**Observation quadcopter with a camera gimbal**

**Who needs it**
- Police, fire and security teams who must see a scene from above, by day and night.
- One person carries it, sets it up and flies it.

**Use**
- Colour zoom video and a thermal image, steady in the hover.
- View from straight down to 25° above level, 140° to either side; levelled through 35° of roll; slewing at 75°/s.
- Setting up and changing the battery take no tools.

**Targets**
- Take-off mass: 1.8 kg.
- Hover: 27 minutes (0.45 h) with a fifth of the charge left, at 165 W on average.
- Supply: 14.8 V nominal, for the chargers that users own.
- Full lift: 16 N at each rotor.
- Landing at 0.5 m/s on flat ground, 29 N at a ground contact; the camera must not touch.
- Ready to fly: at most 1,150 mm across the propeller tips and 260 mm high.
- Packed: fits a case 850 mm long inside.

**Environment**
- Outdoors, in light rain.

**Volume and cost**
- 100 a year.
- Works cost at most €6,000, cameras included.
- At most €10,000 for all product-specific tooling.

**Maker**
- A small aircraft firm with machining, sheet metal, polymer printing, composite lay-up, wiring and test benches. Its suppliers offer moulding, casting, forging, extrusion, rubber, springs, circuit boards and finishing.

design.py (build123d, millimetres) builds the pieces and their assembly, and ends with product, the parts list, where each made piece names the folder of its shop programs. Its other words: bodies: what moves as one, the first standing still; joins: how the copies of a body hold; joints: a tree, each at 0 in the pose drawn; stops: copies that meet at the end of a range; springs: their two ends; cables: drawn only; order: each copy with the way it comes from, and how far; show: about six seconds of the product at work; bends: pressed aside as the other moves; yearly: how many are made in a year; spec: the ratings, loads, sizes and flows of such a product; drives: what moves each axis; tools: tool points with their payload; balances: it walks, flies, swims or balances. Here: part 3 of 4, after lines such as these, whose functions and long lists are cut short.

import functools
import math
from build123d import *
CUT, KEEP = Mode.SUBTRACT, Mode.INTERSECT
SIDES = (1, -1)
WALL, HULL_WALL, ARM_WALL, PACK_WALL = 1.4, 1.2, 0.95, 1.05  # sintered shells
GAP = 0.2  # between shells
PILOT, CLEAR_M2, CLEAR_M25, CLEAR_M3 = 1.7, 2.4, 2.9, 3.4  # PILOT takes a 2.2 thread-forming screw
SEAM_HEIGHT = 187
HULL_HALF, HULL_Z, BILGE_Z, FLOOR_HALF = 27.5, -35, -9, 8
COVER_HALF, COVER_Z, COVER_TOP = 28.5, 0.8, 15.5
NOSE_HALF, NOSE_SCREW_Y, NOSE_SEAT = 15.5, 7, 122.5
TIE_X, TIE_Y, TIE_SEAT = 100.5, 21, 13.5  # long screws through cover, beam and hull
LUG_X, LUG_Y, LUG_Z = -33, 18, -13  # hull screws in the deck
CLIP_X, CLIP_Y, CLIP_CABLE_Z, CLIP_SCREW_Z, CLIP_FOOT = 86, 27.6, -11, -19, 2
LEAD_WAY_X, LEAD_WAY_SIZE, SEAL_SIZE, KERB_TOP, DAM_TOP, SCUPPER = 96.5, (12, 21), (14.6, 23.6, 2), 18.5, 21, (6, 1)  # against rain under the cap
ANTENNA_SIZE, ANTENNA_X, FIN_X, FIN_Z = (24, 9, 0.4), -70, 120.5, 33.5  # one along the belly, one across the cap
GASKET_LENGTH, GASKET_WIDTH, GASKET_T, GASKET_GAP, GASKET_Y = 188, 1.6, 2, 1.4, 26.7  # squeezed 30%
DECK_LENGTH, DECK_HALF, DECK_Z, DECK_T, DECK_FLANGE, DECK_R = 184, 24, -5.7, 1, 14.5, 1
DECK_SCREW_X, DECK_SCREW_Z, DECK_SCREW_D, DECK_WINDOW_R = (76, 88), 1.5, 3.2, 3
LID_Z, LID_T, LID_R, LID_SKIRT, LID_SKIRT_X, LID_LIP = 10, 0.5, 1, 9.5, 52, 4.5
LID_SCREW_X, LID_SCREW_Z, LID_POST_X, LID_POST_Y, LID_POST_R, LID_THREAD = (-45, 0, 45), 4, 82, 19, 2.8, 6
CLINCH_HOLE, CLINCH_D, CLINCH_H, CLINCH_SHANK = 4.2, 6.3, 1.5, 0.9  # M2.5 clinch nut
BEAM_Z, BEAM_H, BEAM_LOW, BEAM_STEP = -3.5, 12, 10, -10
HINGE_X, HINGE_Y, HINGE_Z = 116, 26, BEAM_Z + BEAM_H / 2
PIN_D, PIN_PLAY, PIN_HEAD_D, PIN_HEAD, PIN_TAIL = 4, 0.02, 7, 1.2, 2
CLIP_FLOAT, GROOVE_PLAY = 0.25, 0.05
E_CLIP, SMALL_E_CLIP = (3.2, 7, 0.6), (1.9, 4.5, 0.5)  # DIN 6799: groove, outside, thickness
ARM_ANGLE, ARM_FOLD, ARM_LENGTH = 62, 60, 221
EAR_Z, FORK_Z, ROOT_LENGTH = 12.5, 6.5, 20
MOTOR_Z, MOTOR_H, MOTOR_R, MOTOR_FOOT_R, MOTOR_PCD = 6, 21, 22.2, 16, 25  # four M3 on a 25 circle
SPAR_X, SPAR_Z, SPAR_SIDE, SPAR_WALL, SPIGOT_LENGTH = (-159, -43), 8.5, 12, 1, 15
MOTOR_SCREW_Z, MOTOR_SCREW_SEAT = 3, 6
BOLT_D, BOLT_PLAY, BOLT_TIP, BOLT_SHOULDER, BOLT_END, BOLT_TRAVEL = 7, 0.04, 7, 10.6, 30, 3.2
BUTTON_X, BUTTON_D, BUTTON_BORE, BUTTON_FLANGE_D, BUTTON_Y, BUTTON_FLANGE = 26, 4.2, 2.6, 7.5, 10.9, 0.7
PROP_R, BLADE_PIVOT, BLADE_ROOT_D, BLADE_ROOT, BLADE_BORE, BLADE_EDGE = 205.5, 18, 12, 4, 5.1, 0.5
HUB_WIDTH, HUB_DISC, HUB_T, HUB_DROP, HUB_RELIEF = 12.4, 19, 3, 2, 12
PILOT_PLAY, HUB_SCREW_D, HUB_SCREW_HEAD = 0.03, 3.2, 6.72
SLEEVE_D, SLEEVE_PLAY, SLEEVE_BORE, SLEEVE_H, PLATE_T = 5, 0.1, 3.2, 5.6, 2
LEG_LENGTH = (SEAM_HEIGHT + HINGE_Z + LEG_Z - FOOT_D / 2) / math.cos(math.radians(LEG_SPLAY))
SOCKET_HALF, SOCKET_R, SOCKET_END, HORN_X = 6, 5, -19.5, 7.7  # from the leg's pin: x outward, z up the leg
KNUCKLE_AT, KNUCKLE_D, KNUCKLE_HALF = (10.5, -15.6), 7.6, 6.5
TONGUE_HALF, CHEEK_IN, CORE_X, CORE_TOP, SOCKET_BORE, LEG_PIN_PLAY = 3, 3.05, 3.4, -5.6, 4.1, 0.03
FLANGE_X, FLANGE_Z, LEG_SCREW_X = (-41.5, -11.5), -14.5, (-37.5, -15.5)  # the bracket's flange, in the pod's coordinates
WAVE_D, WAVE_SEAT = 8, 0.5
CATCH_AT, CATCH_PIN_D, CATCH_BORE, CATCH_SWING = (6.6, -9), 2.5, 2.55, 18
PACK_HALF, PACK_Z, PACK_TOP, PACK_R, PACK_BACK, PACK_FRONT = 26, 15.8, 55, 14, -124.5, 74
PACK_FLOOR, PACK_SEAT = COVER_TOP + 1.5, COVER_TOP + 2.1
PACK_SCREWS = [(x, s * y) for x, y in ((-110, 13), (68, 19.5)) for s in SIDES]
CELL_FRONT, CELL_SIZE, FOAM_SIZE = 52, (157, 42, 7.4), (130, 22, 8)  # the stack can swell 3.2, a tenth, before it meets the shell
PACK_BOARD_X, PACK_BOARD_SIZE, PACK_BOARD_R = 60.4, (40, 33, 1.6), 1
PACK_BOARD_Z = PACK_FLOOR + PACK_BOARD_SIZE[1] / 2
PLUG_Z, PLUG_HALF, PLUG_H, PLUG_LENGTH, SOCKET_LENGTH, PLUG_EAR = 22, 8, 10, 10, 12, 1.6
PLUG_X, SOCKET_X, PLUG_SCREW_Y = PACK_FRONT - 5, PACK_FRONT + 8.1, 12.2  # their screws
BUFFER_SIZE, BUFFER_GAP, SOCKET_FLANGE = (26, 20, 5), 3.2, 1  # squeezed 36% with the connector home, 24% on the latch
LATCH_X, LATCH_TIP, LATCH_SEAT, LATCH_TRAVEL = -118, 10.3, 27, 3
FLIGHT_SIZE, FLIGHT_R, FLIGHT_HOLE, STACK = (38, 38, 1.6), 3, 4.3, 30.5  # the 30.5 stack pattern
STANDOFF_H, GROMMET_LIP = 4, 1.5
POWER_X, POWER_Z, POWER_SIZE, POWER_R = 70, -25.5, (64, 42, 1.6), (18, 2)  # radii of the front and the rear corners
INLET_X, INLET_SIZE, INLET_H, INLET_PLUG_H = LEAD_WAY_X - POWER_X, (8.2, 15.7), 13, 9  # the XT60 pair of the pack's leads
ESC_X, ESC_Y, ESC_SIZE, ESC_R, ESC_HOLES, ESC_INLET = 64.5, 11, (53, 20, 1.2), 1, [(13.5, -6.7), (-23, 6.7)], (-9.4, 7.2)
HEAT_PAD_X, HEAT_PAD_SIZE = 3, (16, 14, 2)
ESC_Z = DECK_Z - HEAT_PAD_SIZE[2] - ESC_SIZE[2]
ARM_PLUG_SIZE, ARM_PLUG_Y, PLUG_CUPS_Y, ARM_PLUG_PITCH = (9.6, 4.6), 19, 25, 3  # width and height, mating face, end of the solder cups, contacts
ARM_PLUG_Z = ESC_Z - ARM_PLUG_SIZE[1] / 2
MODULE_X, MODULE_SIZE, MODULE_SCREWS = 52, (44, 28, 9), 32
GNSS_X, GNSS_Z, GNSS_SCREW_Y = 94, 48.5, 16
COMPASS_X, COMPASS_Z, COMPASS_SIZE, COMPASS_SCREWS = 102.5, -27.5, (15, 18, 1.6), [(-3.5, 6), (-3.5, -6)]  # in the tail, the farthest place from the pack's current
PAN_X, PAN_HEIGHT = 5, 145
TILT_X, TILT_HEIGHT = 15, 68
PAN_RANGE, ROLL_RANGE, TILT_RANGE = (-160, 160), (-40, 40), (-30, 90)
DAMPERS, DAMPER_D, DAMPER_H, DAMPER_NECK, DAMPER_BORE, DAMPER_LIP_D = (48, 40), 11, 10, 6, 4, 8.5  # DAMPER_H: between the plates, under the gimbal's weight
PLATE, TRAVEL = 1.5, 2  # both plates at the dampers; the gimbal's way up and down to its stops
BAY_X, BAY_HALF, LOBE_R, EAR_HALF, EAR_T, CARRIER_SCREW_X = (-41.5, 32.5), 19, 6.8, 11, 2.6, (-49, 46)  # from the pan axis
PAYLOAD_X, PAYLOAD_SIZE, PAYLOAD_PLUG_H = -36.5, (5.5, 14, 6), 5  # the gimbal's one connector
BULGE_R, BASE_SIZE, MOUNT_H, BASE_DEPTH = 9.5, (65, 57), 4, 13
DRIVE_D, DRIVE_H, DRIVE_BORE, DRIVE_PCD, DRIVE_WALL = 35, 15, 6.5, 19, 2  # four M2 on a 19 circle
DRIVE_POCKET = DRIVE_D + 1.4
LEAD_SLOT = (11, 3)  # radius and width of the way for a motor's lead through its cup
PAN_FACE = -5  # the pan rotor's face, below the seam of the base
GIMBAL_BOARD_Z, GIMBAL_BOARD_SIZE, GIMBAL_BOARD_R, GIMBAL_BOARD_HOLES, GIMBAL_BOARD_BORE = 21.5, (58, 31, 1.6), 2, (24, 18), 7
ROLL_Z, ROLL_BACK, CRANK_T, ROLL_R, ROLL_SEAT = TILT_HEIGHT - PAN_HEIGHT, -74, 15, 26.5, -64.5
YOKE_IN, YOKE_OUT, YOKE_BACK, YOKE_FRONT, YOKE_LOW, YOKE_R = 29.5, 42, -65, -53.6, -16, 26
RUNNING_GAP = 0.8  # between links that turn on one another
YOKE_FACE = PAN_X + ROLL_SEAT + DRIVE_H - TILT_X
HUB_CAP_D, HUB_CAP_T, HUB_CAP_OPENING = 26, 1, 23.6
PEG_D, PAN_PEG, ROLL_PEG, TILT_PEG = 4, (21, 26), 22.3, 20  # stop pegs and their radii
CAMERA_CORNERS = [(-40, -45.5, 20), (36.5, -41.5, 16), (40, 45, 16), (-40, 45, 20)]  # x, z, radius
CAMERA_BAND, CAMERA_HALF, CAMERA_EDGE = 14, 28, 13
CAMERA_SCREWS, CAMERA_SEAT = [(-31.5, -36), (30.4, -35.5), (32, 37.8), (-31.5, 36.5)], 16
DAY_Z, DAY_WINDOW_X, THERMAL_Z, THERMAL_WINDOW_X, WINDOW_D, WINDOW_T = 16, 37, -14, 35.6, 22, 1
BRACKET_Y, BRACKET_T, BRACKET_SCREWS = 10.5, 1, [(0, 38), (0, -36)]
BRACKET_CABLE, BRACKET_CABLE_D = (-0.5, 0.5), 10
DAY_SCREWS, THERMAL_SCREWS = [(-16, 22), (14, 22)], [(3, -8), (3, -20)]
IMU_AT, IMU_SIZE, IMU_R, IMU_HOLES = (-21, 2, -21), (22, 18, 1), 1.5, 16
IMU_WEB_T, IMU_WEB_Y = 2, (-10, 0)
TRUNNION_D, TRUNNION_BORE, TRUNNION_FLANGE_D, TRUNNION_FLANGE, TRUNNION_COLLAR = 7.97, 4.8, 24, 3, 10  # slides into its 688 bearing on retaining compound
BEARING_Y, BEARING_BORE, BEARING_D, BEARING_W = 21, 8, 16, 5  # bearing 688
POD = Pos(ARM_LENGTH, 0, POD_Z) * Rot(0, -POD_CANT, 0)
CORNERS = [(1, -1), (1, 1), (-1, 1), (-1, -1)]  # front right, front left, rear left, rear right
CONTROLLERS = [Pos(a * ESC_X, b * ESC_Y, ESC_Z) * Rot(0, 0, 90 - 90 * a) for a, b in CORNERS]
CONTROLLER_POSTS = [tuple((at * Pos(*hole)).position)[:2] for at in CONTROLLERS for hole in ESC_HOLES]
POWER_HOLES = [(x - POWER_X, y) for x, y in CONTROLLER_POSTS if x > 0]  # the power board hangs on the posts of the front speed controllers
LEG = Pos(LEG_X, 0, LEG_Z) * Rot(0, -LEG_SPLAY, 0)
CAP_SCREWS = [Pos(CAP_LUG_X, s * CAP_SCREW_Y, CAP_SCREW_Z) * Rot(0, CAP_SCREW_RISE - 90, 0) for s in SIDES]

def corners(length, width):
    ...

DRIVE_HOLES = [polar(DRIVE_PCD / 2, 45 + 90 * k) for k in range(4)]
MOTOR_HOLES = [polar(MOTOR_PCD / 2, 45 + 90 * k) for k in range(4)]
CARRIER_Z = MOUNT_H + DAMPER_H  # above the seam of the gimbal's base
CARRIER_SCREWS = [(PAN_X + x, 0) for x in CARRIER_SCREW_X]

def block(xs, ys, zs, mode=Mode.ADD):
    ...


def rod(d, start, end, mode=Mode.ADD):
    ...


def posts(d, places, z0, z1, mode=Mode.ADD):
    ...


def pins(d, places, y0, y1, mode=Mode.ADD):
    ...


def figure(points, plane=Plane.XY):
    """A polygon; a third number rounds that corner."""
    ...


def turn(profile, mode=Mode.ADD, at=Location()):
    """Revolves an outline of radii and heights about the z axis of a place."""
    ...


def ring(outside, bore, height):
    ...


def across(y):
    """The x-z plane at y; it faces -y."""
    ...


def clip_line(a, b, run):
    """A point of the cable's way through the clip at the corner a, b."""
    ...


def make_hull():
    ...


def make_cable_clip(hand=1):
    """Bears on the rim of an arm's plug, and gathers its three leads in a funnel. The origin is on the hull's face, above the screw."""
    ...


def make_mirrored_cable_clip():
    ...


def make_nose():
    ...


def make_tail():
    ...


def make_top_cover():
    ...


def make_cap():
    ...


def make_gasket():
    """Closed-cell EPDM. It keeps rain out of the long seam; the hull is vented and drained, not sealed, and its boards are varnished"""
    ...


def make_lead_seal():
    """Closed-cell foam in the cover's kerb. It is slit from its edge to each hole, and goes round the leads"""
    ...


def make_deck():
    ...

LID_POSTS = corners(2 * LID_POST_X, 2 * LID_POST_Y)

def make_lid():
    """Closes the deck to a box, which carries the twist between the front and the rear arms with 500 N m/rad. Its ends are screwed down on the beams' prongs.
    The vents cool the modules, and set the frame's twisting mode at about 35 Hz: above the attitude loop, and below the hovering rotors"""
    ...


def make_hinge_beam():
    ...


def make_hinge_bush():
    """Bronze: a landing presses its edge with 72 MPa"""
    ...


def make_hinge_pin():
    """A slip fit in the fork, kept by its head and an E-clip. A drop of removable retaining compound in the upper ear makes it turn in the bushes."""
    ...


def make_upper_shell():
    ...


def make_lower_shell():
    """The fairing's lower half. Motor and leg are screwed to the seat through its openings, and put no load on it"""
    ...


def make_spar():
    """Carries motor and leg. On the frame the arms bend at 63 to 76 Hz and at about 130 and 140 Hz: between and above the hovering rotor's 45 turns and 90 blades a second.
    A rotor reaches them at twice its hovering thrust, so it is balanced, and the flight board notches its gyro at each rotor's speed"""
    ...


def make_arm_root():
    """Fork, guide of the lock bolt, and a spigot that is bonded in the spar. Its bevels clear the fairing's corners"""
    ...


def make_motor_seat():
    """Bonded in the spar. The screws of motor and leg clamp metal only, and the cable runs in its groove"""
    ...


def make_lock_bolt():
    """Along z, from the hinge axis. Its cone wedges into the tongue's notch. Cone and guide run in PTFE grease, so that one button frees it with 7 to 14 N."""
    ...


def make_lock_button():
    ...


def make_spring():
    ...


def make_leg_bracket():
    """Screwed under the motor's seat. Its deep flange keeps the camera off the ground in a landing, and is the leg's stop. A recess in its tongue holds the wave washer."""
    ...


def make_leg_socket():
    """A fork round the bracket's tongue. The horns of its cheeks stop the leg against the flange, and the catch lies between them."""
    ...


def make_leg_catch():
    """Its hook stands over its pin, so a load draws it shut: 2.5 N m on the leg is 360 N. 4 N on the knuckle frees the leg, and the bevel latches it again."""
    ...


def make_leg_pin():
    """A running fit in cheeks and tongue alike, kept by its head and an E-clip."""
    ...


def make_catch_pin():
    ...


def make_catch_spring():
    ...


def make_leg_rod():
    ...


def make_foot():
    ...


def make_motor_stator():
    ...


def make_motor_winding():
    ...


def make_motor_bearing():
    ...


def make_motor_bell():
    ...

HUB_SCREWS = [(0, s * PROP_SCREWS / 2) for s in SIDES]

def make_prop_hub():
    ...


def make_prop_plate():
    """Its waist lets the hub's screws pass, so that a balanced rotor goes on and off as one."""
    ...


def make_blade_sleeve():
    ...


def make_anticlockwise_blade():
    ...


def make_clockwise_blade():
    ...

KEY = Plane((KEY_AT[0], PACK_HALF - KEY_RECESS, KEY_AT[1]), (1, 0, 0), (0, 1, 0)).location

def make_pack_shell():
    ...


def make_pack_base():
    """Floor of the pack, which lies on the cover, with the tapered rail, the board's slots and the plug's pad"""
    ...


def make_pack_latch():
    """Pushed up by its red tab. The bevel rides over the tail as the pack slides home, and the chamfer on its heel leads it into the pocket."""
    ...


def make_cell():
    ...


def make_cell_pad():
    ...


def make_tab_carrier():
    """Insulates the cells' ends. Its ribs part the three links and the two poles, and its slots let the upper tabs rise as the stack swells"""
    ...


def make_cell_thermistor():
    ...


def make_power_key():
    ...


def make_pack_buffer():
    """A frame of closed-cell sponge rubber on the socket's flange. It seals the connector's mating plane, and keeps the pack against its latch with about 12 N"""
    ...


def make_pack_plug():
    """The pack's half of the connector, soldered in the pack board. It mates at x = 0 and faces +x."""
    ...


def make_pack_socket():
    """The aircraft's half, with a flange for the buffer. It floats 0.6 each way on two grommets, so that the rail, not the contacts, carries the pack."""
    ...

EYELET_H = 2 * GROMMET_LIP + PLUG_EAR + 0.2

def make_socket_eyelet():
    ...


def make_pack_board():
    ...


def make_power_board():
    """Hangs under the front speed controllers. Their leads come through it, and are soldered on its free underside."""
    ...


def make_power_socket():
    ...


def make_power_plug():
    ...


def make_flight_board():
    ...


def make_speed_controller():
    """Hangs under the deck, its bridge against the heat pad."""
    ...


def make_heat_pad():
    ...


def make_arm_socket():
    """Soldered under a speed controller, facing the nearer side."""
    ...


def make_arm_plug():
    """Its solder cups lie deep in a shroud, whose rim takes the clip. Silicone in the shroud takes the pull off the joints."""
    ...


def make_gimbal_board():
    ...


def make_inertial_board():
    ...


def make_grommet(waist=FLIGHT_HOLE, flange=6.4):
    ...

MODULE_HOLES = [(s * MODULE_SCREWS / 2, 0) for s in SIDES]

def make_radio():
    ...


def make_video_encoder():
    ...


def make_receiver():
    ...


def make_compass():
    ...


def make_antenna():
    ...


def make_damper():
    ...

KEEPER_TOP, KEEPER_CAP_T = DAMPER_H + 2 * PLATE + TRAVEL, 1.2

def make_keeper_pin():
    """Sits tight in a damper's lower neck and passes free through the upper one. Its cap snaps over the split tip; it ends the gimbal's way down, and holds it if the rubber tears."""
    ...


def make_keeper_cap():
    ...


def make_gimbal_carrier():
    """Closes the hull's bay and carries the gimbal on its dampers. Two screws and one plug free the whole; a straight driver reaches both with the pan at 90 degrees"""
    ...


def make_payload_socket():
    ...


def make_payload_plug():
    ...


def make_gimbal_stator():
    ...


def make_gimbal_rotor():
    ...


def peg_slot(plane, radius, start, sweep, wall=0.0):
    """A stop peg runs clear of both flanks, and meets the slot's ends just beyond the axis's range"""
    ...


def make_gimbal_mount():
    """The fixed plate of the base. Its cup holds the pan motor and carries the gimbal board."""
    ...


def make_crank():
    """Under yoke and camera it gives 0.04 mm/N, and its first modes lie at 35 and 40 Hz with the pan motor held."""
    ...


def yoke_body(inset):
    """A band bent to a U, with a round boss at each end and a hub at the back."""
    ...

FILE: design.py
def make_yoke():
    roll = Plane((YOKE_FACE, 0, 0), (0, 1, 0), (1, 0, 0))
    arms = [Plane((0, s * YOKE_IN, 0), (1, 0, 0), (0, s, 0)) for s in SIDES]
    thick = YOKE_OUT - YOKE_IN
    with BuildPart() as room:
        add(yoke_body(1.2))
        # Motor cup, feet of the stop pegs, bearing walls and the caps' ledges
        with Locations(roll):
            posts(DRIVE_POCKET + 2.4, [(0, 0)], -12, DRIVE_WALL, CUT)
            posts(PEG_D + 4, [(0, ROLL_PEG)], -12, -4.5, CUT)
        rod(PEG_D + 4, (-TILT_PEG, YOKE_IN, 0), (-TILT_PEG, YOKE_IN + 3.5, 0), CUT)
        with Locations(*arms):
            posts(DRIVE_D, [(0, 0)], 0, DRIVE_WALL, CUT)
            posts(HUB_CAP_D + 3, [(0, 0)], thick - 3.2, thick, CUT)
    with BuildPart() as part:
        add(yoke_body(0))
        add(room.part, mode=CUT)
        with Locations(roll):
            posts(DRIVE_POCKET, [(0, 0)], -12, 0, CUT)
            posts(12, [(0, 0)], 0, DRIVE_WALL, CUT)
            block((-DRIVE_POCKET / 2 - 2, DRIVE_POCKET / 2 + 2), (-3, 3), (DRIVE_WALL / 2, DRIVE_WALL), CUT)  # groove for the cables
            posts(CLEAR_M2, DRIVE_HOLES, 0, DRIVE_WALL, CUT)
            posts(4.6, DRIVE_HOLES, DRIVE_WALL, 8, CUT)
            posts(PEG_D, [(0, ROLL_PEG)], -11.4, -8)
        for arm in arms:
            r, ledge = HUB_CAP_D / 2 + GAP, thick - 1 - HUB_CAP_T
            turn([(0, 0), (6, 0), (6, 3), (HUB_CAP_OPENING / 2, 3), (HUB_CAP_OPENING / 2, ledge), (r, ledge), (r, thick - 0.8), (r + 0.8, thick), (0, thick)], CUT, arm.location)
            with Locations(arm):
                posts(CLEAR_M2, DRIVE_HOLES, 0, DRIVE_WALL, CUT)
        block((-LEAD_SLOT[0], 0), (-YOKE_IN, -YOKE_IN - DRIVE_WALL), (-LEAD_SLOT[1] / 2, LEAD_SLOT[1] / 2), CUT)
        rod(PEG_D, (-TILT_PEG, YOKE_IN + 0.5, 0), (-TILT_PEG, CAMERA_HALF - 1.5, 0))
    return part.part

def make_hub_cap():
    with BuildPart() as part:
        posts(HUB_CAP_D, [(0, 0)], 0, HUB_CAP_T)
    return part.part


def camera_outline(y, inset=0.0):
    with BuildSketch(across(y)) as sketch:
        add(figure(CAMERA_CORNERS))
        if inset:
            offset(amount=-inset)
    return sketch.sketch


IMU_SCREWS = [(IMU_AT[0] + s * IMU_HOLES / 2, IMU_AT[2]) for s in SIDES]


def make_camera_frame():
    with BuildPart() as room:
        extrude(camera_outline(0, WALL), CAMERA_BAND, both=True)
        # Screw tubes, window seats and bosses for the bracket and the inertial board
        pins(5.6, CAMERA_SCREWS, -CAMERA_BAND, CAMERA_BAND, CUT)
        for x, z in BRACKET_SCREWS:
            block((x - 2.8, x + 2.8), (BRACKET_Y - 7, BRACKET_Y), (z - math.copysign(2.8, z), math.copysign(50, z)), CUT)
        for x, z in IMU_SCREWS:
            block((x - 2.6, x + 2.6), (IMU_AT[1] - 7, IMU_AT[1]), (z - 2.6, z + 2.6), CUT)
        # Two webs tie the inertial board's bosses to the back and to the floor
        (x, z), half = IMU_SCREWS[0], IMU_WEB_T / 2
        block((-45, x), IMU_WEB_Y, (z - half, z + half), CUT)
        block((x - half, x + half), IMU_WEB_Y, (-50, z + half), CUT)
        for x, z in ((DAY_WINDOW_X, DAY_Z), (THERMAL_WINDOW_X, THERMAL_Z)):
            rod(WINDOW_D + 2.8, (x - WALL, 0, z), (45, 0, z), CUT)
    with BuildPart() as part:
        extrude(camera_outline(0), CAMERA_BAND, both=True)
        add(room.part, mode=CUT)
        pins(CLEAR_M2, CAMERA_SCREWS, -CAMERA_BAND, CAMERA_BAND, CUT)
        pins(PILOT, BRACKET_SCREWS, BRACKET_Y - 7, BRACKET_Y, CUT)
        pins(PILOT, IMU_SCREWS, IMU_AT[1] - 7, IMU_AT[1], CUT)
        for x, z in ((DAY_WINDOW_X, DAY_Z), (THERMAL_WINDOW_X, THERMAL_Z)):
            rod(WINDOW_D + 0.5, (x, 0, z), (45, 0, z), CUT)
            rod(WINDOW_D - 3, (x - 2, 0, z), (x, 0, z), CUT)
    return part.part


def camera_side(s, inset):
    with BuildPart() as part:
        extrude(camera_outline(s * CAMERA_BAND, inset), CAMERA_HALF - CAMERA_BAND - inset, dir=(0, s, 0))
        fillet(part.faces().sort_by(Axis.Y)[-1 if s > 0 else 0].edges(), CAMERA_EDGE - inset)
    return part.part


def camera_cover(s, hub_d, hub_y):
    """A side of the camera, with a lip in the frame and a hub that reaches in to hub_y."""
    with BuildPart() as lip:
        extrude(camera_outline(s * (CAMERA_BAND - 1.5), WALL + GAP), 2, dir=(0, s, 0))
        extrude(camera_outline(s * CAMERA_BAND, 0.6), 1.2, dir=(0, s, 0))
        extrude(camera_outline(0, WALL + GAP + 1), 20, both=True, mode=CUT)
        pins(6.2, CAMERA_SCREWS, 0, s * CAMERA_BAND, CUT)
    with BuildPart() as room:
        add(camera_side(s, WALL))
        pins(5.8, CAMERA_SCREWS, s * CAMERA_BAND, s * CAMERA_HALF, CUT)
        pins(hub_d, [(0, 0)], s * hub_y, s * CAMERA_HALF, CUT)
    with BuildPart() as part:
        add(camera_side(s, 0))
        add(room.part, mode=CUT)
        add(lip.part)
    return part.part


def make_motor_cover():
    face, cup = DRIVE_H - YOKE_IN, DRIVE_POCKET + 2.4
    with BuildPart() as part:
        add(camera_cover(-1, cup, CAMERA_BAND))
        # The tilt motor's cup and the inserts
        pins(cup, [(0, 0)], face, face + DRIVE_WALL)
        pins(DRIVE_POCKET, [(0, 0)], -YOKE_IN, face, CUT)
        pins(10, [(0, 0)], face, face + DRIVE_WALL, CUT)
        pins(CLEAR_M2, DRIVE_HOLES, face, face + DRIVE_WALL, CUT)
        pins(3, CAMERA_SCREWS, -CAMERA_BAND, -CAMERA_BAND - 4, CUT)
        pins(CLEAR_M2, CAMERA_SCREWS, -CAMERA_BAND, -CAMERA_BAND - 6, CUT)
    return part.part


def make_bearing_cover():
    """The left side, with the slot of the tilt stop. The bearing's seat is wide: its adhesive sets with the camera in the yoke, in line with the motor"""
    floor, way_in = YOKE_IN - TRUNNION_FLANGE - RUNNING_GAP, PEG_D / 2 + 0.4
    with BuildPart() as backing:
        block((-36, -TILT_PEG), (floor - 1.3, CAMERA_HALF), (-way_in - WALL, way_in + WALL))
        add(camera_side(1, 0), mode=KEEP)
    with BuildPart() as part:
        add([camera_cover(1, 2 * TILT_PEG + PEG_D + 4, floor - 1.3), backing.part])
        pins(BEARING_D + 5, [(0, 0)], BEARING_Y - WALL, floor)
        pins(TRUNNION_FLANGE_D + 2 * RUNNING_GAP, [(0, 0)], floor, CAMERA_HALF, CUT)
        pins(BEARING_D + 0.4, [(0, 0)], BEARING_Y, floor, CUT)
        pins(BEARING_D - 2.4, [(0, 0)], BEARING_Y - WALL, BEARING_Y, CUT)
        extrude(peg_slot(across(floor), TILT_PEG, 180 + TILT_RANGE[0], TILT_RANGE[1] - TILT_RANGE[0]), 3, dir=(0, 1, 0), mode=CUT)
        block((-40, -TILT_PEG), (floor, CAMERA_HALF), (-way_in, way_in), CUT)
        pins(CLEAR_M2, CAMERA_SCREWS, CAMERA_BAND, CAMERA_SEAT, CUT)
        pins(4.2, CAMERA_SCREWS, CAMERA_SEAT, CAMERA_HALF, CUT)
    return part.part


TRUNNION_SHOULDER = YOKE_IN - BEARING_Y - BEARING_W
TRUNNION_LENGTH = YOKE_IN - BEARING_Y + 0.5


def make_trunnion():
    """Hollow for the camera's cable; its flange has the motors' hole circle"""
    r, bore = TRUNNION_D / 2, TRUNNION_BORE / 2
    with BuildPart() as part:
        turn([(bore, 0), (TRUNNION_FLANGE_D / 2, 0), (TRUNNION_FLANGE_D / 2, TRUNNION_FLANGE), (TRUNNION_COLLAR / 2, TRUNNION_FLANGE), (TRUNNION_COLLAR / 2, TRUNNION_SHOULDER),
              (r, TRUNNION_SHOULDER), (r, TRUNNION_LENGTH - 0.4), (r - 0.4, TRUNNION_LENGTH), (bore, TRUNNION_LENGTH)])
        posts(2, DRIVE_HOLES, 0, TRUNNION_FLANGE, CUT)
    return part.part


def make_bearing_inner_ring():
    return ring(10.6, BEARING_BORE, BEARING_W)


def make_bearing_outer_ring():
    return ring(BEARING_D, 10.7, BEARING_W)


BRACKET_OUTLINE = [(-4.5, -40, 2), (4.5, -40, 2), (8, -24, 3), (8, 12, 3), (19, 17, 3), (19, 27, 3), (4.5, 42, 2), (-4.5, 42, 2), (-21, 27, 3), (-21, 17, 3), (-9, 8, 3), (-9, -8, 3), (-4.5, -20, 3)]
BRACKET_HOLES = [(x, z, CLEAR_M2) for x, z in BRACKET_SCREWS + DAY_SCREWS + THERMAL_SCREWS] + [(*BRACKET_CABLE, BRACKET_CABLE_D), (0, 22, 14)]


def make_camera_bracket():
    """Carries both camera modules and spreads their heat"""
    with BuildPart() as part:
        with BuildSketch():
            add(figure(BRACKET_OUTLINE))
            for x, z, d in BRACKET_HOLES:
                with Locations((x, z)):
                    Circle(d / 2, mode=CUT)
        extrude(amount=BRACKET_T, dir=(0, 0, 1))
    return part.part


def make_day_camera():
    with BuildPart() as part:
        block((-24, 22), (-BRACKET_Y, BRACKET_Y), (DAY_Z - 11, DAY_Z + 13))
        chamfer(part.edges().filter_by(Axis.X), 1.5)
        turn([(0, 22), (10, 22), (10, 34.5), (8.5, 34.5), (8, 33), (0, 34)], at=Pos(0, 0, DAY_Z) * Rot(0, 90, 0))
        pins(2, DAY_SCREWS, BRACKET_Y - 4, BRACKET_Y, CUT)
    return part.part


def make_thermal_camera():
    with BuildPart() as part:
        block((-4, 10), (-BRACKET_Y, BRACKET_Y), (THERMAL_Z - 10.5, THERMAL_Z + 10.5))
        chamfer(part.edges().filter_by(Axis.X), 1)
        turn([(0, 10), (7.5, 10), (7.5, 18), (10, 22), (10, 33), (8.5, 33), (8, 31.5), (0, 32.5)], at=Pos(0, 0, THERMAL_Z) * Rot(0, 90, 0))
        pins(2, THERMAL_SCREWS, BRACKET_Y - 4, BRACKET_Y, CUT)
    return part.part


def make_window():
    with BuildPart() as part:
        posts(WINDOW_D, [(0, 0)], 0, WINDOW_T)
    return part.part


# Standard parts


@functools.cache
def make_screw(d, length, head_d, head_h, kind="button"):
    """Button, pan, cap, countersunk and thread-forming screws; the shank points to -z."""
    r, rim = d / 2, head_d / 2
    tip = [(0, -length), (0.2, -length), (r, 0.8 * d - length)] if kind == "forming" else [(0, -length), (0.78 * r, -length), (r, 0.12 * d - length)]
    heads = {"button": [(r, 0), (rim, 0), (rim, 0.2 * head_h), (0.8 * rim, 0.7 * head_h), (0.42 * rim, head_h), (0, head_h)],
             "cap": [(r, 0), (rim, 0), (rim, 0.9 * head_h), (0.92 * rim, head_h), (0, head_h)],
             "countersunk": [(r, -head_h), (rim, 0), (0, 0)]}
    pan = [(r, 0), (rim, 0), (rim, 0.5 * head_h), (0.62 * rim, head_h), (0, head_h)]
    top = 0 if kind == "countersunk" else head_h
    with BuildPart() as part:
        turn(tip + heads.get(kind, pan))
        with BuildSketch(Plane.XY.offset(top)):
            if kind in heads:
                RegularPolygon(0.33 * d, 6, major_radius=False)
            else:
                Rectangle(d, 0.5)
                Rectangle(0.5, d)
        extrude(amount=-0.55 * head_h, mode=CUT)
    return part.part


def make_insert(d, length):
    with BuildPart() as part:
        posts(d + 1, [(0, 0)], -length, 0)
        posts(d, [(0, 0)], -length, 0, CUT)
    return part.part


def make_e_clip(groove, outside, thick):
    jaw, r = 0.42 * groove, outside / 2
    with BuildPart() as part:
        add(ring(outside, groove, thick))
        extrude(figure([(0, -jaw), (0.3 * r, -jaw), (r + 0.5, -0.75 * r), (r + 0.5, 0.75 * r), (0.3 * r, jaw), (0, jaw)]), thick, dir=(0, 0, 1), mode=CUT)
    return part.part


def make_clinch_nut():
    with BuildPart() as part:
        turn([(1.25, -CLINCH_SHANK), (CLINCH_HOLE / 2, -CLINCH_SHANK), (CLINCH_HOLE / 2, 0), (CLINCH_D / 2, 0), (CLINCH_D / 2, CLINCH_H), (1.25, CLINCH_H)])
    return part.part


SPACER_H, SPACER_STUD = ESC_Z - POWER_Z - POWER_SIZE[2], 4


def make_spacer():
    with BuildPart() as part:
        with BuildSketch():
            RegularPolygon(2, 6, major_radius=False)
        extrude(amount=SPACER_H)
        posts(2.5, [(0, 0)], SPACER_H, SPACER_H + SPACER_STUD)
        posts(2.5, [(0, 0)], 0, 6, CUT)
    return part.part


def make_cable_bush():
    """Lines the camera bracket's hole, and holds by two barbs"""
    r = BRACKET_CABLE_D / 2 - 0.05
    with BuildPart() as part:
        turn([(r - 0.8, -2.5), (r - 0.1, -2.5), (r + 0.4, -0.05), (r - 0.8, -0.05)])
        block((-r - 1, r + 1), (-1.5, 1.5), (-3, 0), KEEP)
        turn([(r - 0.8, -0.05), (r - 0.3, -0.05), (r, 0.2), (r, BRACKET_T), (r + 1, BRACKET_T), (r + 1, BRACKET_T + 1), (r - 0.8, BRACKET_T + 1, 0.5)])
    return part.part


def make_lock_nut():
    with BuildPart() as part:
        with BuildSketch():
            RegularPolygon(2.75, 6, major_radius=False)
        extrude(amount=2.4)
        posts(5, [(0, 0)], 2.4, 4)
        posts(3, [(0, 0)], 0, 4, CUT)
    return part.part


# Places

UP, DOWN, AHEAD, ASTERN, LEFT, RIGHT = (0, 0, 1), (0, 0, -1), (1, 0, 0), (-1, 0, 0), (0, 1, 0), (0, -1, 0)
BODY = Pos(0, 0, SEAM_HEIGHT)
HANDS = [-a * b for a, b in CORNERS]  # 1: the rotor turns anticlockwise from above, and so does the arm as it folds
HEADINGS = [b * (ARM_ANGLE if a > 0 else 180 - ARM_ANGLE) for a, b in CORNERS]
PROP_HEADINGS = [56, -44, 15, -25]
ENDS = [BODY, BODY * Rot(0, 0, 180)]
ARMS = [BODY * Pos(a * HINGE_X, b * HINGE_Y, HINGE_Z) * Rot(0, 0, heading) for (a, b), heading in zip(CORNERS, HEADINGS)]
PODS = [arm * POD for arm in ARMS]
LEGS = [arm * LEG for arm in ARMS]
MOTORS = [pod * Pos(0, 0, MOTOR_Z) for pod in PODS]
ROTORS = [motor * Rot(0, 0, prop - heading) for motor, prop, heading in zip(MOTORS, PROP_HEADINGS, HEADINGS)]
HUBS = [rotor * Pos(0, 0, MOTOR_H) for rotor in ROTORS]
PIVOTS = [hub * Rot(0, 0, turned) * Pos(BLADE_PIVOT, 0, HUB_T) for hub in HUBS for turned in (0, 180)]
BLADES = [pivot * Pos(0, 0, 1 + BLADE_ROOT / 2) for pivot in PIVOTS]
PAN = Pos(PAN_X, 0, PAN_HEIGHT)
CAMERA = Pos(TILT_X, 0, TILT_HEIGHT)
DRIVES = [PAN * Pos(0, 0, PAN_FACE + DRIVE_H) * Rot(180, 0, 0), PAN * Pos(ROLL_SEAT, 0, ROLL_Z) * Rot(0, 90, 0), CAMERA * Pos(0, -YOKE_IN, 0) * Rot(-90, 0, 0)]
TRUNNION = CAMERA * Pos(0, YOKE_IN, 0) * Rot(90, 0, 0)
BEARING = CAMERA * Pos(0, BEARING_Y, 0) * Rot(-90, 0, 0)
FLIGHT_Z = DECK_Z + STANDOFF_H + GROMMET_LIP
CELL_X, CELLS_TOP = CELL_FRONT - CELL_SIZE[0] / 2, PACK_FLOOR + 4 * CELL_SIZE[2]
SENSOR_X = CELL_FRONT - 8
CAP_SEAT_Y = YOKE_OUT - 1 - HUB_CAP_T
TIES = corners(2 * TIE_X, 2 * TIE_Y)
CLIP_WAYS = [(clip_line(a, b, 1) - clip_line(a, b, 0)) for a, b in CORNERS]
ARM_PLUGS = [BODY * Pos(a * CLIP_X, b * ARM_PLUG_Y, ARM_PLUG_Z) * Rot(0, 0, 90 - 90 * b) for a, b in CORNERS]
COMPASS = ENDS[1] * Pos(COMPASS_X, 0, COMPASS_Z)
POWER = BODY * Pos(POWER_X, 0, POWER_Z)
INLET = POWER * Pos(INLET_X, 0, POWER_SIZE[2])
PAYLOAD = PAN * Pos(PAYLOAD_X, 0, CARRIER_Z + PLATE)
ANTENNAS = [BODY * Pos(ANTENNA_X, 0, HULL_Z + HULL_WALL), BODY * Plane((FIN_X, 0, FIN_Z), LEFT, ASTERN).location]


def aim(place, point, way):
    """A place at a point of another, with its z axis the given way."""
    return place * Plane(point, z_dir=way).location


def spot(place, x=0, y=0, z=0):
    return [round(v, 3) for v in (place * Pos(x, y, z)).position]


def heading(place, x, y, z):
    return [round(v, 5) for v in ((place * Pos(x, y, z)).position - place.position).normalized()]


if __name__ == "__main__":
    upper, lower, root, spar, seat, bracket = make_upper_shell(), make_lower_shell(), make_arm_root(), make_spar(), make_motor_seat(), make_leg_bracket()
    beam, bush, hinge_pin, e_clip = make_hinge_beam(), make_hinge_bush(), make_hinge_pin(), make_e_clip(*E_CLIP)
    bolt, button, spring = make_lock_bolt(), make_lock_button(), make_spring()
    socket, leg_rod, foot, leg_pin = make_leg_socket(), make_leg_rod(), make_foot(), make_leg_pin()
    catch, catch_spring, catch_pin = make_leg_catch(), make_catch_spring(), make_catch_pin()
    heat_pad, arm_socket, arm_plug, socket_grommet, eyelet = make_heat_pad(), make_arm_socket(), make_arm_plug(), make_grommet(5.6, 7.6), make_socket_eyelet()
    stator, winding, motor_bearing, bell, controller = make_motor_stator(), make_motor_winding(), make_motor_bearing(), make_motor_bell(), make_speed_controller()
    hub, plate, sleeve, anticlockwise, clockwise = make_prop_hub(), make_prop_plate(), make_blade_sleeve(), make_anticlockwise_blade(), make_clockwise_blade()
    clip, mirrored_clip, gasket, grommet, antenna, cell = make_cable_clip(), make_mirrored_cable_clip(), make_gasket(), make_grommet(), make_antenna(), make_cell()
    damper, drive_stator, drive_rotor, hub_cap, window = make_damper(), make_gimbal_stator(), make_gimbal_rotor(), make_hub_cap(), make_window()
    standoff, short_standoff, hull_insert, camera_insert, lock_nut = ring(4.2, 3, STANDOFF_H), ring(4.2, 2.5, 3), make_insert(2.5, 5), make_insert(2, 4), make_lock_nut()
    leg_washer, wave_washer, nylon_washer = ring(WAVE_D, 4.3, 0.5), ring(10, 5.3, 0.5), ring(10, 5.3, 1)
    m3 = {length: make_screw(3, length, 5.7, 1.65) for length in (5, 6, 12, 14)}
    m25 = {length: make_screw(2.5, length, 4.7, 1.4) for length in (4, 5, 6, 8, 10, 22)}
    m2 = {length: make_screw(2, length, 4, 1.6, "pan") for length in (4, 5)}
    forming, countersunk, long_m2 = make_screw(2.2, 6.5, 4.2, 1.8, "forming"), make_screw(3, 6, HUB_SCREW_HEAD, 1.86, "countersunk"), make_screw(2, 35, 3.8, 2, "cap")
    long_forming, leg_screw = make_screw(2.2, 9.5, 4.2, 1.8, "forming"), make_screw(3, 20, HUB_SCREW_HEAD, 1.86, "countersunk")
    clinch_nut, spacer, small_e_clip, carrier_insert, keeper_pin, keeper_cap = make_clinch_nut(), make_spacer(), make_e_clip(*SMALL_E_CLIP), make_insert(3, 4), make_keeper_pin(), make_keeper_cap()

    assembly = Compound(children=[
        BODY * Pos(0, 0, DECK_Z) * make_deck(),  # Deck-1
        *[end * Pos(HINGE_X, 0, BEAM_Z) * beam for end in ENDS],  # Hinge beam
        *[aim(at, (0, 0, s * BEAM_H / 2), (0, 0, s)) * bush for at in ARMS for s in SIDES],  # Hinge bush
        *[aim(BODY, (a * x, s * DECK_HALF, DECK_SCREW_Z), (0, s, 0)) * m3[5] for s in SIDES for a in SIDES for x in DECK_SCREW_X],  # Deck screw
        *[BODY * Pos(x, y, DECK_Z) * standoff for x, y in corners(STACK, STACK)],  # Standoff
        *[aim(BODY, (x, s * (DECK_HALF - DECK_T), LID_SCREW_Z), (0, -s, 0)) * clinch_nut for s in SIDES for x in LID_SCREW_X],  # Clinch nut
        BODY * Pos(0, 0, LID_Z) * make_lid(),  # Lid-1
        *[aim(BODY, (x, s * (DECK_HALF + LID_T), LID_SCREW_Z), (0, s, 0)) * m25[4] for s in SIDES for x in LID_SCREW_X],  # Lid screw
        *[BODY * Pos(x, y, LID_Z + LID_T) * m25[5] for x, y in LID_POSTS],  # Lid end screw
        BODY * Pos(0, 0, FLIGHT_Z) * make_flight_board(),  # Flight board-1
        *[BODY * Pos(x, y, FLIGHT_Z - GROMMET_LIP) * grommet for x, y in corners(STACK, STACK)],  # Grommet
        *[aim(BODY, (x, y, DECK_Z), DOWN) * m3[14] for x, y in corners(STACK, STACK)],  # Stack screw
        *[BODY * Pos(x, y, FLIGHT_Z + FLIGHT_SIZE[2] + GROMMET_LIP) * lock_nut for x, y in corners(STACK, STACK)],  # Stack nut
        BODY * Pos(-MODULE_X, 0, DECK_Z + DECK_T) * make_radio(),  # Radio-1
        BODY * Pos(MODULE_X, 0, DECK_Z + DECK_T) * make_video_encoder(),  # Video encoder-1
        *[aim(BODY, (a * MODULE_X + x, y, DECK_Z), DOWN) * m25[5] for a in SIDES for x, y in MODULE_HOLES],  # Module screw
        *[aim(BODY, (x, y, DECK_Z + DECK_T), DOWN) * short_standoff for x, y in CONTROLLER_POSTS],  # Controller standoff
        *[BODY * at * Pos(HEAT_PAD_X, 0, ESC_SIZE[2]) * heat_pad for at in CONTROLLERS],  # Heat pad
        *[BODY * at * controller for at in CONTROLLERS],  # Speed controller
        *[aim(BODY, (x, y, ESC_Z), DOWN) * m25[4] for x, y in CONTROLLER_POSTS if x < 0],  # Controller screw
        *[POWER * Pos(x, y, POWER_SIZE[2]) * spacer for x, y in POWER_HOLES],  # Spacer
        *[at * arm_socket for at in ARM_PLUGS],  # Arm socket
        *[at * arm_plug for at in ARM_PLUGS],  # Arm plug
        BODY * make_hull(),  # Hull-1
        *[BODY * Pos(x, y, z) * hull_insert for x, y, z in [(*p, BEAM_Z) for p in TIES] + [(LUG_X, s * LUG_Y, DECK_Z) for s in SIDES]],  # Hull insert
        *[BODY * Pos(LUG_X, s * LUG_Y, DECK_Z + DECK_T) * m25[6] for s in SIDES],  # Hull screw
        *[aim(BODY, (x, y, HULL_Z + EAR_T), DOWN) * carrier_insert for x, y in CARRIER_SCREWS],  # Carrier insert
        *[at * antenna for at in ANTENNAS],  # Antenna
        POWER * make_power_board(),  # Power board-1
        *[aim(POWER, (x, y, 0), DOWN) * m25[5] for x, y in POWER_HOLES],  # Power board screw
        INLET * make_power_socket(),  # Power socket-1
        INLET * Pos(0, 0, INLET_H) * make_power_plug(),  # Power plug-1
        *[end * Pos(CLIP_X, CLIP_Y, 0) * clip for end in ENDS],  # Cable clip
        *[end * Pos(-CLIP_X, CLIP_Y, 0) * mirrored_clip for end in ENDS],  # Mirrored cable clip
        *[aim(end, (a * CLIP_X, CLIP_Y + CLIP_FOOT, CLIP_SCREW_Z), LEFT) * forming for end in ENDS for a in SIDES],  # Clip screw
        ENDS[0] * make_nose(),  # Nose-1
        ENDS[1] * make_tail(),  # Tail-1
        COMPASS * make_compass(),  # Compass-1
        *[COMPASS * Pos(x, y, COMPASS_SIZE[2]) * forming for x, y in COMPASS_SCREWS],  # Compass screw
        *[aim(end, (NOSE_SEAT, s * NOSE_SCREW_Y, DECK_SCREW_Z), AHEAD) * m25[8] for end in ENDS for s in SIDES],  # End screw
        *[BODY * Pos(0, s * GASKET_Y, 0) * gasket for s in SIDES],  # Gasket
        BODY * make_top_cover(),  # Top cover-1
        *[BODY * Pos(x, y, TIE_SEAT) * m25[22] for x, y in TIES],  # Cover screw
        BODY * Pos(PACK_FRONT, 0, PLUG_Z) * Rot(0, 0, 180) * make_pack_socket(),  # Pack socket-1
        *[BODY * Pos(SOCKET_X, s * PLUG_SCREW_Y, PLUG_Z - GROMMET_LIP) * socket_grommet for s in SIDES],  # Socket grommet
        *[BODY * Pos(SOCKET_X, s * PLUG_SCREW_Y, PLUG_Z - GROMMET_LIP) * eyelet for s in SIDES],  # Socket eyelet
        *[BODY * Pos(SOCKET_X, s * PLUG_SCREW_Y, PLUG_Z - GROMMET_LIP + EYELET_H) * long_forming for s in SIDES],  # Socket screw
        BODY * Plane((PACK_FRONT + BUFFER_GAP, 0, PLUG_Z + PLUG_H / 2), LEFT, ASTERN).location * make_pack_buffer(),  # Pack buffer-1
        BODY * Pos(LEAD_WAY_X, 0, COVER_TOP) * make_lead_seal(),  # Lead seal-1
        BODY * make_cap(),  # Cap-1
        *[BODY * at * forming for at in CAP_SCREWS],  # Cap screw
        BODY * Pos(GNSS_X, 0, GNSS_Z) * make_receiver(),  # Satellite receiver-1
        *[aim(BODY, (GNSS_X, s * GNSS_SCREW_Y, GNSS_Z), DOWN) * forming for s in SIDES],  # Receiver screw
        BODY * make_pack_shell(),  # Pack shell-1
        BODY * KEY * make_power_key(),  # Power key-1
        BODY * make_pack_base(),  # Pack base-1
        *[aim(BODY, (x, y, PACK_SEAT), DOWN) * forming for x, y in PACK_SCREWS],  # Pack screw
        *[BODY * Pos(CELL_X, 0, PACK_FLOOR + k * CELL_SIZE[2]) * cell for k in range(4)],  # Cell
        BODY * Pos(CELL_X, 0, CELLS_TOP) * make_cell_pad(),  # Cell pad-1
        BODY * make_tab_carrier(),  # Tab carrier-1
        BODY * Pos(SENSOR_X, 5, CELLS_TOP) * make_cell_thermistor(),  # Cell thermistor-1
        BODY * Plane((PACK_BOARD_X, 0, PACK_BOARD_Z), LEFT, AHEAD).location * make_pack_board(),  # Pack board-1
        BODY * Pos(PACK_FRONT, 0, PLUG_Z) * make_pack_plug(),  # Pack plug-1
        *[BODY * Pos(PLUG_X, s * PLUG_SCREW_Y, PLUG_Z + PLUG_EAR) * forming for s in SIDES],  # Plug screw
        BODY * Pos(LATCH_X, 0, 0) * make_pack_latch(),  # Pack latch-1
        BODY * Pos(LATCH_X, 0, LATCH_SEAT) * spring,  # Latch spring-1
        *[at * lower for at in ARMS],  # Lower shell
        *[at * upper for at in ARMS],  # Upper shell
        *[at * root for at in ARMS],  # Arm root
        *[at * Pos(SPAR_X[0], 0, SPAR_Z) * spar for at in PODS],  # Spar
        *[at * seat for at in PODS],  # Motor seat
        *[at * bracket for at in PODS],  # Leg bracket

        *[aim(at, (x, 0, FLANGE_Z), DOWN) * leg_screw for at in PODS for x in LEG_SCREW_X],  # Leg screw
        *[at * Pos(0, 0, EAR_Z - PIN_HEAD) * hinge_pin for at in ARMS],  # Hinge pin
        *[at * Pos(0, 0, -EAR_Z - CLIP_FLOAT - E_CLIP[2]) * e_clip for at in ARMS],  # E-clip
        *[at * Rot(0, 90, 0) * bolt for at in ARMS],  # Lock bolt
        *[aim(at, (BOLT_END, 0, 0), AHEAD) * spring for at in ARMS],  # Lock spring
        *[aim(at, (BUTTON_X, s * BUTTON_Y, 0), (0, s, 0)) * button for at in ARMS for s in SIDES],  # Lock button
        *[aim(at, (BUTTON_X, s * BUTTON_Y, 0), (0, s, 0)) * m25[10] for at in ARMS for s in SIDES],  # Button screw
        *[at * stator for at in MOTORS],  # Motor stator
        *[at * winding for at in MOTORS],  # Motor winding
        *[at * Pos(0, 0, z) * motor_bearing for at in MOTORS for z in (1.5, 10.5)],  # Motor bearing
        *[at * bell for at in ROTORS],  # Motor bell
        *[aim(at, (x, y, MOTOR_SCREW_Z), DOWN) * m3[6] for at in PODS for x, y in MOTOR_HOLES],  # Motor screw
        *[at * hub for at in HUBS],  # Prop hub
        *[at * Pos(x, y, HUB_T) * countersunk for at in HUBS for x, y in HUB_SCREWS],  # Hub screw
        *[at * sleeve for at in PIVOTS],  # Blade sleeve
        *[at * nylon_washer for at in PIVOTS],  # Blade washer
        *[at * anticlockwise for k, at in enumerate(BLADES) if HANDS[k // 2] > 0],  # Anticlockwise blade
        *[at * clockwise for k, at in enumerate(BLADES) if HANDS[k // 2] < 0],  # Clockwise blade
        *[at * Pos(0, 0, SLEEVE_H - 0.55) * wave_washer for at in PIVOTS],  # Blade wave washer
        *[at * Pos(0, 0, HUB_T + SLEEVE_H) * plate for at in HUBS],  # Prop plate
        *[at * Pos(0, 0, SLEEVE_H + PLATE_T) * m3[12] for at in PIVOTS],  # Blade screw
        *[at * socket for at in LEGS],  # Leg socket
        *[at * leg_rod for at in LEGS],  # Leg rod
        *[at * Pos(0, 0, -LEG_LENGTH) * foot for at in LEGS],  # Foot
        *[at * across(-SOCKET_HALF).location * leg_pin for at in LEGS],  # Leg pin
        *[at * across(SOCKET_HALF + CLIP_FLOAT + E_CLIP[2]).location * e_clip for at in LEGS],  # Leg E-clip
        *[aim(at, (0, -TONGUE_HALF, 0), LEFT) * leg_washer for at in LEGS],  # Leg wave washer
        *[at * catch for at in LEGS],  # Leg catch
        *[at * across(-SOCKET_HALF).location * Pos(*CATCH_AT) * catch_pin for at in LEGS],  # Catch pin
        *[at * across(SOCKET_HALF + CLIP_FLOAT + SMALL_E_CLIP[2]).location * Pos(*CATCH_AT) * small_e_clip for at in LEGS],  # Catch E-clip
        *[aim(at, (CORE_X, 0, KNUCKLE_AT[1]), AHEAD) * catch_spring for at in LEGS],  # Catch spring
        PAN * make_gimbal_mount(),  # Gimbal mount-1
        *[PAN * Pos(x, y, MOUNT_H) * damper for x, y in corners(*DAMPERS)],  # Damper
        *[PAN * Pos(x, y, MOUNT_H) * keeper_pin for x, y in corners(*DAMPERS)],  # Keeper pin
        *[PAN * Pos(x, y, MOUNT_H + KEEPER_TOP) * keeper_cap for x, y in corners(*DAMPERS)],  # Keeper cap
        PAN * make_gimbal_carrier(),  # Gimbal carrier-1
        *[aim(BODY, (x, y, HULL_Z), DOWN) * countersunk for x, y in CARRIER_SCREWS],  # Carrier screw
        PAYLOAD * make_payload_socket(),  # Payload socket-1
        PAYLOAD * Pos(0, 0, PAYLOAD_SIZE[2]) * make_payload_plug(),  # Payload plug-1
        PAN * Pos(0, 0, GIMBAL_BOARD_Z) * make_gimbal_board(),  # Gimbal board-1
        *[PAN * Pos(x, y, GIMBAL_BOARD_Z + GIMBAL_BOARD_SIZE[2]) * forming for x, y in corners(*GIMBAL_BOARD_HOLES)],  # Gimbal board screw
        *[at * drive_stator for at in DRIVES],  # Gimbal stator
        *[at * drive_rotor for at in DRIVES],  # Gimbal rotor
        *[aim(at, (x, y, -DRIVE_WALL), DOWN) * m2[5] for at in [*DRIVES, TRUNNION] for x, y in DRIVE_HOLES],  # Stator screw
        *[at * Pos(x, y, DRIVE_H + DRIVE_WALL) * m2[5] for at in DRIVES for x, y in DRIVE_HOLES],  # Rotor screw
        PAN * make_crank(),  # Crank-1
        aim(PAN, (ROLL_BACK, 0, ROLL_Z), AHEAD) * hub_cap,  # Roll cap-1
        CAMERA * make_yoke(),  # Yoke-1
        *[aim(CAMERA, (0, s * CAP_SEAT_Y, 0), (0, s, 0)) * hub_cap for s in SIDES],  # Tilt cap
        TRUNNION * make_trunnion(),  # Trunnion-1
        TRUNNION * ring(5, 4, TRUNNION_LENGTH + 1),  # Cable sleeve-1
        BEARING * make_bearing_inner_ring(),  # Bearing inner ring-1
        BEARING * make_bearing_outer_ring(),  # Bearing outer ring-1
        CAMERA * make_camera_frame(),  # Camera frame-1
        CAMERA * make_motor_cover(),  # Motor cover-1
        CAMERA * make_bearing_cover(),  # Bearing cover-1
        *[aim(CAMERA, (x, -CAMERA_BAND, z), LEFT) * camera_insert for x, z in CAMERA_SCREWS],  # Camera insert
        *[aim(CAMERA, (x, CAMERA_SEAT, z), LEFT) * long_m2 for x, z in CAMERA_SCREWS],  # Camera screw
        CAMERA * across(BRACKET_Y + BRACKET_T).location * make_camera_bracket(),  # Camera bracket-1
        CAMERA * Plane((BRACKET_CABLE[0], BRACKET_Y, BRACKET_CABLE[1]), AHEAD, LEFT).location * make_cable_bush(),  # Cable bush-1
        *[aim(CAMERA, (x, BRACKET_Y + BRACKET_T, z), LEFT) * forming for x, z in BRACKET_SCREWS],  # Bracket screw
        CAMERA * make_day_camera(),  # Day camera-1
        CAMERA * make_thermal_camera(),  # Thermal camera-1
        *[aim(CAMERA, (x, BRACKET_Y + BRACKET_T, z), LEFT) * m2[4] for x, z in DAY_SCREWS + THERMAL_SCREWS],  # Sensor screw
        CAMERA * Plane(IMU_AT, AHEAD, LEFT).location * make_inertial_board(),  # Inertial board-1
        *[aim(CAMERA, (x, IMU_AT[1] + IMU_SIZE[2], z), LEFT) * forming for x, z in IMU_SCREWS],  # Inertial board screw
        aim(CAMERA, (DAY_WINDOW_X, 0, DAY_Z), AHEAD) * window,  # Day window-1
        aim(CAMERA, (THERMAL_WINDOW_X, 0, THERMAL_Z), AHEAD) * window,  # Thermal window-1
    ])


# The product

FOUR = range(1, 5)
ANODISED = "black anodised"
BLACK, WHITE, GREY, CAMERA_GREY = "#222327 plastic", "#f1f3f5 paint", "#ccd1d7 paint", "#9aa4b0 paint"


def each(name, count, group=1):
    """The copies of a piece that belong to the given group of so many."""
    return [f"{name}-{(group - 1) * count + k + 1}" for k in range(count)]


def blade_name(n):
    rotor, second = divmod(n - 1, 2)
    return f"{'Anticlockwise' if HANDS[rotor] > 0 else 'Clockwise'} blade-{rotor // 2 * 2 + second + 1}"


def made(name, material, finish, **more):
    return {name: {"folder": name.lower().replace(" ", "_"), "material": material, "finish": finish, **more}}


def tapped(d, pitch, holes, z0, z1):
    return [{"male": False, "d": d, "pitch": pitch, "from": [x, y, z0], "to": [x, y, z1]} for x, y in holes]


def tapped_from_left(holes):
    return [{"male": False, "d": 2, "pitch": 0.4, "from": [x, BRACKET_Y, z], "to": [x, BRACKET_Y - 4, z]} for x, z in holes]


def put(names, place, way, travel, **more):
    return {"put": [names] if isinstance(names, str) else names, "from": heading(place, *way), "travel": travel, **more}


def cable(d, finish, *points):
    return {"d": d, "finish": finish, "through": [[body, spot(place, *point), heading(place, *way)] for body, place, point, way in points]}


def run(body, place, *points):
    return [(body, place, point[:3], point[3:]) for point in points]


MOTOR = "brushless outrunner motor 4006, 380 rpm/V, 14.8 V, 16 A"
DRIVE = "hollow-shaft brushless gimbal motor 35 x 15, 12 V, 0.8 A, with 12-bit magnetic encoder"
CONNECTOR = "blind-mate anti-spark battery connector, two poles 60 A and four contacts 3 A"
ARM_CONNECTOR = "keyed three-pole bullet connector 20 A"
INLET_CONNECTOR = "XT60 two-pole bullet connector 60 A"
PAYLOAD_CONNECTOR = "latching eight-pole wire connector 3 A"
BLADE = "pressed carbon blade of a matched 16.2 inch folding propeller"
FORMING = {"bought": "TAPPING 2.2x6.5"}

PIECES = {
    **made("Deck", "aluminium 5052-H32", "aluminium"), **made("Lid", "aluminium 5052-H32", "aluminium"),
    **made("Hinge beam", "aluminium 7075-T6", ANODISED),
    **made("Hinge bush", "phosphor bronze", "bronze"),
    **made("Hinge pin", "stainless steel 420", "stainless steel"),
    **made("Hull", "PA12", GREY), **made("Top cover", "PA12", "#dfe4ea paint"), **made("Cap", "PA12", WHITE),
    **made("Nose", "PA12", BLACK), **made("Tail", "PA12", BLACK),
    **made("Cable clip", "PA12", BLACK), **made("Mirrored cable clip", "PA12", BLACK),
    **made("Gasket", "foam", "dark grey foam"), **made("Lead seal", "foam", "dark grey foam"),
    **made("Pack shell", "PA12", BLACK), **made("Pack base", "PA12", BLACK), **made("Pack latch", "PA12", "#d0201c plastic"),
    **made("Cell pad", "foam", "grey foam"), **made("Pack buffer", "foam", "dark grey foam"), **made("Tab carrier", "PA12", "white plastic"),
    **made("Lower shell", "PA12", BLACK), **made("Upper shell", "PA12", BLACK),
    **made("Arm root", "aluminium 7075-T6", ANODISED), **made("Motor seat", "aluminium 7075-T6", ANODISED),
    **made("Leg bracket", "aluminium 7075-T6", ANODISED), **made("Leg socket", "aluminium 7075-T6", ANODISED), **made("Leg catch", "aluminium 7075-T6", ANODISED),
    **made("Leg pin", "stainless steel 303", "stainless steel"), **made("Catch pin", "stainless steel 420", "stainless steel"),
    **made("Catch spring", "stainless steel 304", "stainless steel"),
    **made("Lock bolt", "stainless steel 420", "stainless steel"),
    **made("Lock button", "aluminium 6061-T6", ANODISED),
    "Lock spring": {"folder": "spring", "material": "stainless steel 304", "finish": "stainless steel"},
    "Latch spring": {"folder": "spring", "material": "stainless steel 304", "finish": "stainless steel"},
    **made("Prop hub", "aluminium 7075-T6", ANODISED),
    **made("Prop plate", "aluminium 7075-T6", ANODISED),
    **made("Blade sleeve", "stainless steel 303", "stainless steel"),
    **made("Gimbal carrier", "PA12", GREY), **made("Gimbal mount", "PA12", BLACK), **made("Crank", "PA12", BLACK), **made("Yoke", "PA12", BLACK),
    **made("Camera frame", "PA12", CAMERA_GREY), **made("Motor cover", "PA12", CAMERA_GREY), **made("Bearing cover", "PA12", CAMERA_GREY),
    **made("Camera bracket", "aluminium 5052-H32", "aluminium"),
    **made("Trunnion", "aluminium 7075-T6", "aluminium"),
    "Roll cap": {"folder": "hub_cap", "material": "aluminium 5052-H32", "finish": "#4a4a48 anodised"},
    "Tilt cap": {"folder": "hub_cap", "material": "aluminium 5052-H32", "finish": "#101012 anodised"},
    **{name: made(name, "FR4", "green")[name] for name in ("Flight board", "Power board", "Speed controller", "Gimbal board", "Inertial board", "Pack board")},
    "Motor stator": {"bought": MOTOR, "material": "aluminium", "finish": ANODISED, "grams": 10, "threads": tapped(3, 0.5, MOTOR_HOLES, 0, 4)},
    "Motor winding": {"bought": MOTOR, "material": "copper", "finish": "copper", "grams": 34},
    "Motor bearing": {"bought": MOTOR, "material": "steel", "finish": "steel", "grams": 1},
    "Motor bell": {"bought": MOTOR, "material": "aluminium", "finish": ANODISED, "grams": 22, "threads": tapped(3, 0.5, HUB_SCREWS, MOTOR_H, 16)},
    "Gimbal stator": {"bought": DRIVE, "material": "aluminium", "finish": ANODISED, "grams": 25, "threads": tapped(2, 0.4, DRIVE_HOLES, 0, 4)},
    "Gimbal rotor": {"bought": DRIVE, "material": "aluminium", "finish": ANODISED, "grams": 15, "threads": tapped(2, 0.4, DRIVE_HOLES, DRIVE_H, DRIVE_H - 3.7)},
    "Spar": {"bought": "carbon square tube 12 x 12 x 1, lengthwise fibres in a woven skin, cut to 116", "material": "carbon fibre", "finish": "#1c1c1e plastic", "grams": 7.8},
    "Anticlockwise blade": {"bought": BLADE + ", anticlockwise", "material": "carbon fibre", "finish": "#343a46 plastic", "grams": 8.5},
    "Clockwise blade": {"bought": BLADE + ", clockwise", "material": "carbon fibre", "finish": "#343a46 plastic", "grams": 8.5},
    "Cell": {"bought": "lithium polymer pouch cell 3.7 V 6.3 Ah 10 C, 157 x 42 x 7.4", "material": "aluminium", "finish": "aluminium", "grams": 115},
    "Cell thermistor": {"bought": "film thermistor 10k NTC on leads", "material": "PET", "finish": "#c98a2b plastic", "grams": 0.1},
    "Pack plug": {"bought": CONNECTOR + ", female", "material": "PA6", "finish": "yellow plastic", "grams": 4},
    "Pack socket": {"bought": CONNECTOR + ", male", "material": "PA6", "finish": "yellow plastic", "grams": 4},
    "Socket grommet": {"bought": "silicone grommet for a 5.6 hole", "material": "silicone", "finish": "black rubber", "grams": 0.15},
    "Socket eyelet": {"bought": "flanged brass eyelet for a servo grommet", "material": "brass", "finish": "brass", "grams": 0.2},
    "Power socket": {"bought": INLET_CONNECTOR + ", male, upright for a board", "material": "PA6", "finish": "yellow plastic", "grams": 3.2},
    "Power plug": {"bought": INLET_CONNECTOR + ", female", "material": "PA6", "finish": "yellow plastic", "grams": 3.5},
    "Payload socket": {"bought": PAYLOAD_CONNECTOR + ", socket", "material": "PA6", "finish": "white plastic", "grams": 0.6},
    "Payload plug": {"bought": PAYLOAD_CONNECTOR + ", plug", "material": "PA6", "finish": "white plastic", "grams": 0.6},
    "Power key": {"bought": "self-adhesive sealed membrane key with green lamp, 18 x 12, on four leads, 24 V 50 mA", "material": "PET", "finish": "black plastic", "grams": 0.3},
    "Spacer": {"bought": "aluminium hexagon spacer M2.5 x 15, 4 across flats, male and female", "material": "aluminium", "finish": "aluminium", "grams": 0.6,
               "threads": [*tapped(2.5, 0.45, [(0, 0)], 0, 6), {"male": True, "d": 2.5, "pitch": 0.45, "from": [0, 0, SPACER_H], "to": [0, 0, SPACER_H + SPACER_STUD]}]},
    "Arm socket": {"bought": ARM_CONNECTOR + ", female, right-angled for a board", "material": "PA6", "finish": "yellow plastic", "grams": 1.2},
    "Arm plug": {"bought": ARM_CONNECTOR + ", male", "material": "PA6", "finish": "black plastic", "grams": 1},
    "Heat pad": {"bought": "self-adhesive soft thermal gap pad 5 W/mK, 16 x 14 x 2", "material": "silicone", "finish": "grey rubber", "grams": 1.2},
    "Compass": {"bought": "three-axis magnetometer module, 5 V 0.01 W", "material": "FR4", "finish": "green", "grams": 1.2},
    "Radio": {"bought": "encrypted 2.4 and 5 GHz radio module, 12 V 3 W", "material": "aluminium", "finish": "aluminium", "grams": 18, "threads": tapped(2.5, 0.45, MODULE_HOLES, 0, 5)},
    "Video encoder": {"bought": "H.264 video encoder module, 12 V 2 W", "material": "aluminium", "finish": ANODISED, "grams": 16, "threads": tapped(2.5, 0.45, MODULE_HOLES, 0, 5)},
    "Satellite receiver": {"bought": "GNSS receiver module with ceramic patch, 5 V 0.3 W", "material": "FR4", "finish": "#c9b79a plastic", "grams": 12},
    "Antenna": {"bought": "self-adhesive flexible antenna 2.4 and 5 GHz, 24 x 9", "material": "PET", "finish": "black plastic", "grams": 0.5},
    "Grommet": {"bought": "silicone damping grommet M3", "material": "silicone", "finish": "blue rubber", "grams": 0.1},
    "Damper": {"bought": "hollow silicone ball damper 11, 30 Shore A, for 1.5 plates with 6 holes, 100 g a ball", "material": "silicone", "finish": "black rubber", "grams": 0.5},
    "Keeper pin": {"bought": "nylon anti-drop pin for a ball damper, with a split, barbed tip", "material": "PA6", "finish": "black plastic", "grams": 0.15},
